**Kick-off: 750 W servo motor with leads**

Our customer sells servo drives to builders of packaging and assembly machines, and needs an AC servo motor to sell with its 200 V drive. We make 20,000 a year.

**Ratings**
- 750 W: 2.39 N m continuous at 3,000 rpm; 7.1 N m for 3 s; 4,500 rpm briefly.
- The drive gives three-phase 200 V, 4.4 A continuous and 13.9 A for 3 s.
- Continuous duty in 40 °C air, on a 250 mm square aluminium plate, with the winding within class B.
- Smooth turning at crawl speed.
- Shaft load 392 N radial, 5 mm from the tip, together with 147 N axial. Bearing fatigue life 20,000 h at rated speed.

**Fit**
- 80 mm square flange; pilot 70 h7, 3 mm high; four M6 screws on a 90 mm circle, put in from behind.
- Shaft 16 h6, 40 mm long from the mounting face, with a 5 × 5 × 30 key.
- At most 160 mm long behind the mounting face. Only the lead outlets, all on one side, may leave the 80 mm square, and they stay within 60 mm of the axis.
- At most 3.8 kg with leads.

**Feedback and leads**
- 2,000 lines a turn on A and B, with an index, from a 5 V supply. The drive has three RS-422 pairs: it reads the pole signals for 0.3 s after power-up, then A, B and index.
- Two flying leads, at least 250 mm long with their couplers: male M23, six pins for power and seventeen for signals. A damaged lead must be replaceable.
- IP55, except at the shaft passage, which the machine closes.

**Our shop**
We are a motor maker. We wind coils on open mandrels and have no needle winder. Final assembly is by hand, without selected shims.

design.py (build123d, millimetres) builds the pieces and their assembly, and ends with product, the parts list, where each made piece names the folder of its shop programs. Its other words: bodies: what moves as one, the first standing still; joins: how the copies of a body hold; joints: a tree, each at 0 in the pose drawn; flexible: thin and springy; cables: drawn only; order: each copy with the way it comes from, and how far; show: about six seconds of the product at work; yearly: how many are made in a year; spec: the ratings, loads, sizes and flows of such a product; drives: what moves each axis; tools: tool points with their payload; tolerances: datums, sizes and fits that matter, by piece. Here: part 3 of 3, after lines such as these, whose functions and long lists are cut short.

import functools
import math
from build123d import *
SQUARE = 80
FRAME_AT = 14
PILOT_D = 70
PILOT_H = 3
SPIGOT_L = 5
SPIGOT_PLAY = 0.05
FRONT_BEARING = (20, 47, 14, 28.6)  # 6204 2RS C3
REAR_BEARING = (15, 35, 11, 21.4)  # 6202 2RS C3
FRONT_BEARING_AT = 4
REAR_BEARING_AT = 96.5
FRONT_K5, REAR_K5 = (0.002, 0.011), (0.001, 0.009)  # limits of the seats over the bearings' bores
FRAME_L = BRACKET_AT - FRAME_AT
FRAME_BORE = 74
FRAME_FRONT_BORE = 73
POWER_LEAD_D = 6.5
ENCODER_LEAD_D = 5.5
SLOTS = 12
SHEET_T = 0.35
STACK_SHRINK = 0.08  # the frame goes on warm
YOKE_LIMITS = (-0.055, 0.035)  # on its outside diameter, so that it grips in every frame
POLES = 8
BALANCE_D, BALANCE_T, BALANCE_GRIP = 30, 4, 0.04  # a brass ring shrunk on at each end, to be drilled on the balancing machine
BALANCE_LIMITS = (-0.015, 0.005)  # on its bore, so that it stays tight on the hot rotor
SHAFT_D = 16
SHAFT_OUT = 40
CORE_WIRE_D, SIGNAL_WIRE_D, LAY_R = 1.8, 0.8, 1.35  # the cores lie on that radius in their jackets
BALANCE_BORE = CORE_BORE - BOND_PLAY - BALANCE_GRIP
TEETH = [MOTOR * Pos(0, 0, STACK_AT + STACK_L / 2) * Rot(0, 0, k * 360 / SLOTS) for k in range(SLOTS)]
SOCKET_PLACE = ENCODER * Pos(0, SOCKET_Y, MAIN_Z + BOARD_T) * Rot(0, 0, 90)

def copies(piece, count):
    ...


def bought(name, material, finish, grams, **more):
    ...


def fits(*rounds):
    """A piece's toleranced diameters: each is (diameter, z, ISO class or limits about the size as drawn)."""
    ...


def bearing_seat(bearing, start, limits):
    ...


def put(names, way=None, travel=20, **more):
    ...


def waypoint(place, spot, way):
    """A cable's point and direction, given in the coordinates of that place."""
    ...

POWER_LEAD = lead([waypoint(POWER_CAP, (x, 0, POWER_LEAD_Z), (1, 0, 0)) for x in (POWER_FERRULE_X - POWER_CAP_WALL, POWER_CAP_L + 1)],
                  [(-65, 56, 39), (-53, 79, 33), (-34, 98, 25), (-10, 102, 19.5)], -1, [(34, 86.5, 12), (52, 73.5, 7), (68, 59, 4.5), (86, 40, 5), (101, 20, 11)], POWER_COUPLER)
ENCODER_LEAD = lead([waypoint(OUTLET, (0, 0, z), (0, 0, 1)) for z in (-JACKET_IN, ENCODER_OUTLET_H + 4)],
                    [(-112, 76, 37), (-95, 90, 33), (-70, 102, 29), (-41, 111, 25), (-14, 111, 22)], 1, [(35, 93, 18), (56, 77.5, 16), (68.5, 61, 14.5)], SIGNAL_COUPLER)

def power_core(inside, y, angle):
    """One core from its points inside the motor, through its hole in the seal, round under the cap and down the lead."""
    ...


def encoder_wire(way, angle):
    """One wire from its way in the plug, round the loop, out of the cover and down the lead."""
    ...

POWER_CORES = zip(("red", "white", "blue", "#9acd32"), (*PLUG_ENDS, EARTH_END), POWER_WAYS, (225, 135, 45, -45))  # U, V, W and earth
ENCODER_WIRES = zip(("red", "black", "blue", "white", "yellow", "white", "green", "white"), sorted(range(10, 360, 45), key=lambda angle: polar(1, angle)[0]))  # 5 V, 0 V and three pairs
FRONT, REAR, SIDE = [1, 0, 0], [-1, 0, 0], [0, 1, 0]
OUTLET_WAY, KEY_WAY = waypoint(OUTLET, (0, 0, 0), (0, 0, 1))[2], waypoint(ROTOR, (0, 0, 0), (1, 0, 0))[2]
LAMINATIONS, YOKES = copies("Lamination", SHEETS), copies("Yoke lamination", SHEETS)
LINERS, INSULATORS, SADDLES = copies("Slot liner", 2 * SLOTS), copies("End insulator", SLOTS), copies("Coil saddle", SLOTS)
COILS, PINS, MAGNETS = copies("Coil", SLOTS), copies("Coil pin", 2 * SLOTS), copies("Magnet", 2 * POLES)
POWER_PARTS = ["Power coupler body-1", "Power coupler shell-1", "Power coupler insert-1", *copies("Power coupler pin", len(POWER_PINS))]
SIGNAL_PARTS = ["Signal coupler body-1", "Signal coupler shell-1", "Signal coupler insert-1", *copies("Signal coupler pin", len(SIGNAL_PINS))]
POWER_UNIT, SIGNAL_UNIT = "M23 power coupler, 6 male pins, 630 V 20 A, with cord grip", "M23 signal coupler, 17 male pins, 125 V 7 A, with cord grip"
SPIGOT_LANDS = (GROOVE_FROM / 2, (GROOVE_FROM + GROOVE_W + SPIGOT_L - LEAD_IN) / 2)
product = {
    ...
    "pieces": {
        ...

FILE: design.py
        "Signal coupler body": bought(SIGNAL_UNIT, "zinc, sheathed in PA", "#3c3c3c plastic", 45),
        "Signal coupler shell": bought(SIGNAL_UNIT, "brass", "nickel", 24),
        "Signal coupler insert": bought(SIGNAL_UNIT, "PA6", "black plastic", 5),
        "Signal coupler pin": bought(SIGNAL_UNIT, "brass", "gold", 0.17),
        "Cable tie": bought("cable tie 3.6 x 140, nylon, 180 N", "pa66", "#1c84d6 plastic", 0.4, flexible=True),
    },
    "tolerances": {
        "Shaft": fits((SHAFT_D, -SHAFT_OUT / 2, "h6"), bearing_seat(FRONT_BEARING, FRONT_BEARING_AT, FRONT_K5), bearing_seat(REAR_BEARING, REAR_BEARING_AT, REAR_K5)),
        "Front flange": fits((PILOT_D, -PILOT_H / 2, "h7"), *[(FRAME_FRONT_BORE - SPIGOT_PLAY, FRAME_AT + land, "js7") for land in SPIGOT_LANDS]),
        "Rear bracket": fits(*[(FRAME_BORE - SPIGOT_PLAY, -land, "js7") for land in SPIGOT_LANDS]),
        "Frame": fits((FRAME_FRONT_BORE, SPIGOT_L, "JS7"), (FRAME_BORE, FRAME_L / 2, "JS7")),
        "Yoke lamination": fits((FRAME_BORE + STACK_SHRINK, SHEET_T / 2, YOKE_LIMITS)),
        "Balance ring": fits((BALANCE_BORE, BALANCE_T / 2, BALANCE_LIMITS)),
    },
    "bodies": {
        "stator": ["Frame-1"],
        "rotor": ["Shaft-1", "Output key-1", *copies("Core key", 2), *copies("Rotor core", 2), *copies("Balance ring", 2), *MAGNETS, *copies("Magnet wrap", 2), "Front bearing inner-1", "Shaft circlip-1",
                  "Rear bearing inner-1", "Encoder shaft-1", "Hub screw-1", *copies("Encoder bearing inner", 2), "Encoder circlip-1", "Code disc-1"],
    },
    "joins": [
        *[[a, b, "weld"] for stack in (LAMINATIONS, YOKES) for a, b in zip(stack, stack[1:])],  # laser seams in the six notches of each stack
        *[[star, yoke, "press"] for star, yoke in zip(LAMINATIONS, YOKES)],
        *[[yoke, "Frame-1", "press"] for yoke in YOKES],  # a shrink fit, clocked in a jig
        *[[part, "Potting-1", "glue"] for part in (*LINERS, *INSULATORS, *SADDLES, *COILS, "Frame-1")],
        *[[wire, end, "tie"] for ends in (INSULATORS, SADDLES) for wire, end in zip(COILS, ends)],
        *[[pin, INSULATORS[k // 2], "glue"] for k, pin in enumerate(PINS)],
        *[[pin, COILS[k // 2], "solder"] for k, pin in enumerate(PINS)],
        *[[part, "Connection board-1", "solder"] for part in (*PINS, "Power socket-1")],
        ["Wave washer-1", "Rear bracket-1", "press"],
        *[[part, "Shaft-1", "press"] for part in ("Front bearing inner-1", "Rear bearing inner-1", "Output key-1", *copies("Balance ring", 2))],
        *[[core, "Shaft-1", "glue"] for core in copies("Rotor core", 2)],
        *[[pole, f"Rotor core-{k // POLES + 1}", "glue"] for k, pole in enumerate(MAGNETS)],
        *[[f"Magnet wrap-{k // POLES + 1}", pole, "glue"] for k, pole in enumerate(MAGNETS)],
        ["Shaft circlip-1", "Shaft-1", "snap"],
        *[[ring, "Encoder housing-1", "glue"] for ring in copies("Encoder bearing outer", 2)],  # all four rings set under the wave washer's load
        *[[ring, "Encoder shaft-1", "glue"] for ring in copies("Encoder bearing inner", 2)],
        ["Encoder circlip-1", "Encoder shaft-1", "snap"],
        ["Code disc-1", "Encoder shaft-1", "glue"],  # centred, and clocked to the jaws, on an optical bench
        ["Dust seal-1", "Main board-1", "glue"],
        ["Warning sign-1", "Encoder cover-1", "glue"],
        *[[part, "Detector board-1", "solder"] for part in ("Photo chip-1", "Board stacker-1")],
        *[[part, "Main board-1", "solder"] for part in ("Stacker socket-1", "LED-1", "Encoder socket-1")],
        *[[f"{lead} plug-1", f"{lead} socket-1", "press"] for lead in ("Power", "Encoder")],  # friction locks that a hand undoes
    ],
    "joints": [{"name": "shaft", "type": "hinge", "on": "stator", "moves": "rotor", "at": [0, 0, SQUARE / 2], "axis": FRONT}],
    "drives": [{"joint": "shaft", "by": ["Coil-1", "Magnet-1"], "rated": 2.39, "peak": 7.1, "speed": 4500 * 6, "brake": False}],
    "tools": [{"on": "Shaft-1", "at": [SHAFT_OUT - 5, 0, SQUARE / 2], "payload_kg": 40}],  # the rated radial load of 392 N, which the bearings carry
    # Power: 200 V three-phase from the separate drive, 4.4 A rated and 13.9 A for 3 s, by the power coupler and 0.75 mm2 ETFE cores to the plug on the connection board.
    # The earth core is the longest; it is crimped into a tag that is screwed to a bare pad on the rear bracket, under the cover.
    # The fuses and the overload trip are the drive's. The pairs' twist and their shield, which ends on the coupler's shell, are not drawn
    # Encoder: 5 V, 0.15 A from the drive, by the signal coupler and one pair to the main board, which feeds the LED and the detector board.
    # Three RS-422 pairs go to the drive's encoder input: they carry the pole tracks U, V and W for 0.3 s after power-up, and A, B and the index from then on.
    # There is no brake; the stop circuit cuts the drive's supply, outside the motor.
    "cables": [
        {"d": POWER_LEAD_D, "finish": "#383838 rubber", "through": POWER_LEAD},
        {"d": ENCODER_LEAD_D, "finish": "#383838 rubber", "through": ENCODER_LEAD},
        *[{"d": CORE_WIRE_D, "finish": f"{colour} plastic", "through": power_core(*core)} for colour, *core in POWER_CORES],
        *[{"d": SIGNAL_WIRE_D, "finish": f"{colour} plastic", "through": encoder_wire(way - 3.5, angle)} for way, (colour, angle) in enumerate(ENCODER_WIRES)],
    ],
    # Each lead is made and tested as a harness, with its seal, ferrule, plug and coupler, and the encoder's with its outlet; its plug passes the slot in bracket or cover.
    # The steps name only the pieces, without the leads and the coils' mandrel
    "order": [
        *[{"group": f"coil {k + 1}", "steps": [
            put(INSULATORS[k]), put(PINS[2 * k:2 * k + 2], REAR, 10), put(LINERS[2 * k:2 * k + 2], FRONT, 10), put(SADDLES[k], FRONT, 10), put(COILS[k], in_place="wound")]} for k in range(SLOTS)],
        {"group": "yoke", "steps": [put(YOKES[0]), *[put(sheet, REAR, 5) for sheet in YOKES[1:]]]},
        {"group": "connection board", "steps": [put("Connection board-1"), put("Power socket-1", REAR, 10)]},
        {"group": "wound stator", "steps": [
            put(LAMINATIONS[0]), *[put(sheet, REAR, 5) for sheet in LAMINATIONS[1:]],
            *[put(f"@coil {k + 1}", waypoint(tooth, (0, 0, 0), (1, 0, 0))[2], 16) for k, tooth in enumerate(TEETH)],
            put("@yoke", FRONT, 70), put("@connection board", REAR, 10)]},
        {"group": "flange", "steps": [put("Front flange-1"), put("Front O-ring-1", REAR, 10)]},
        {"group": "bracket", "steps": [put("Rear bracket-1"), put("Rear O-ring-1", FRONT, 10), put("Wave washer-1", FRONT, 15)]},
        # Before its bearings go on, the rotor is balanced to G2.5 with a half key, by drilling both rings
        {"group": "rotor", "steps": [
            put("Shaft-1"), put("Balance ring-1", REAR, 100), put(copies("Core key", 2), KEY_WAY, 10), put("Rotor core-1", REAR, 95), put(MAGNETS[:POLES], REAR, 95),
            put("Rotor core-2", REAR, 65), put(MAGNETS[POLES:], REAR, 65), put("Balance ring-2", REAR, 35), put(copies("Magnet wrap", 2), in_place="wound"),
            put(["Front bearing inner-1", "Front bearing outer-1"], FRONT, 65), put("Shaft circlip-1", FRONT, 50), put(["Rear bearing inner-1", "Rear bearing outer-1"], REAR, 25)]},
        {"group": "main board", "steps": [put("Main board-1"), put("Encoder socket-1", REAR, 10), put("Stacker socket-1", FRONT, 10), put("LED-1", FRONT, 10)]},
        {"group": "detector", "steps": [put("Detector board-1"), put("Photo chip-1", REAR, 10), put("Board stacker-1", REAR, 10)]},
        {"group": "encoder", "steps": [
            put("Encoder housing-1"), put(["Encoder bearing inner-2", "Encoder bearing outer-2"], FRONT), put("Bearing spacer-1", FRONT), put("Encoder wave washer-1", FRONT),
            put(["Encoder bearing inner-1", "Encoder bearing outer-1"], FRONT), put("Encoder shaft-1", REAR, 30), put("Encoder circlip-1", FRONT, 10),
            put("Encoder tether-1", FRONT), put(copies("Tether screw", 4), FRONT), put("@detector", REAR), put("Code disc-1", REAR), put(copies("Detector screw", 2), REAR),
            put("Dust ring-1", REAR), put("@main board", REAR), put(copies("Ring screw", 4), REAR)]},
        put("Frame-1"), put("@wound stator", REAR, 90), put("Potting-1", in_place="poured"), put("@flange", FRONT), put("@bracket", REAR), put(copies("Tie bolt", 4), REAR, 110),
        put("@rotor", FRONT, 130), put("Bearing cap-1", FRONT, 50), put(copies("Cap screw", 3), FRONT),
        put("Earth tag-1", REAR), put("Earth washer-1", REAR), put("Earth screw-1", REAR), put("Power plug-1", SIDE),
        put("Power seal-1", SIDE), put("Power ferrule-1", SIDE), put("Power cap-1", SIDE), put(["Outlet screw-1", "Outlet screw-2"], SIDE),
        put("@encoder", REAR), put("Hub screw-1", REAR, 30), put("Dust seal-1", REAR), put(copies("Foot washer", 3), REAR, 35), put(copies("Foot screw", 3), REAR, 35),
        put("Cover gasket-1", REAR, 35), put("Encoder plug-1", waypoint(SOCKET_PLACE, (0, 0, 0), (1, 0, 0))[2], 10), put("Encoder cover-1", REAR, 35), put(copies("Cover screw", 4), REAR, 40),
        put("Warning sign-1", REAR),
        put("Encoder seal-1", OUTLET_WAY), put("Encoder ferrule-1", OUTLET_WAY), put("Encoder outlet-1", OUTLET_WAY), put(["Outlet screw-3", "Outlet screw-4"], OUTLET_WAY),
        put("Output key-1", KEY_WAY, 10),
        put(POWER_PARTS, [0, 0, 1]), put(SIGNAL_PARTS, [0, 0, 1]), put("Cable tie-1", in_place="tied"),
    ],
    "show": [{"move": {"shaft": 180}, "seconds": 1}, {"move": {"shaft": -90}, "seconds": 1}, {"move": {"shaft": 1350}, "seconds": 3, "steady": True}, {"move": {"shaft": 1440}, "seconds": 1}],
    # IP55 holds for the enclosure but not for the shaft passage, which the driven machine closes
    "spec": {"grams": 3400, "volts": 200, "watts": 750, "ip": 55, "mates": [["Front flange-1", "PCD 90"]],
             "loads": [{"on": "Shaft-1", "newtons": 392, "way": [0, 0, -1], "at": [SHAFT_OUT - 5, 0, SQUARE / 2]}, {"on": "Shaft-1", "newtons": 147, "way": REAR}, {"joint": "shaft", "newton_metres": 7.1}]},
}
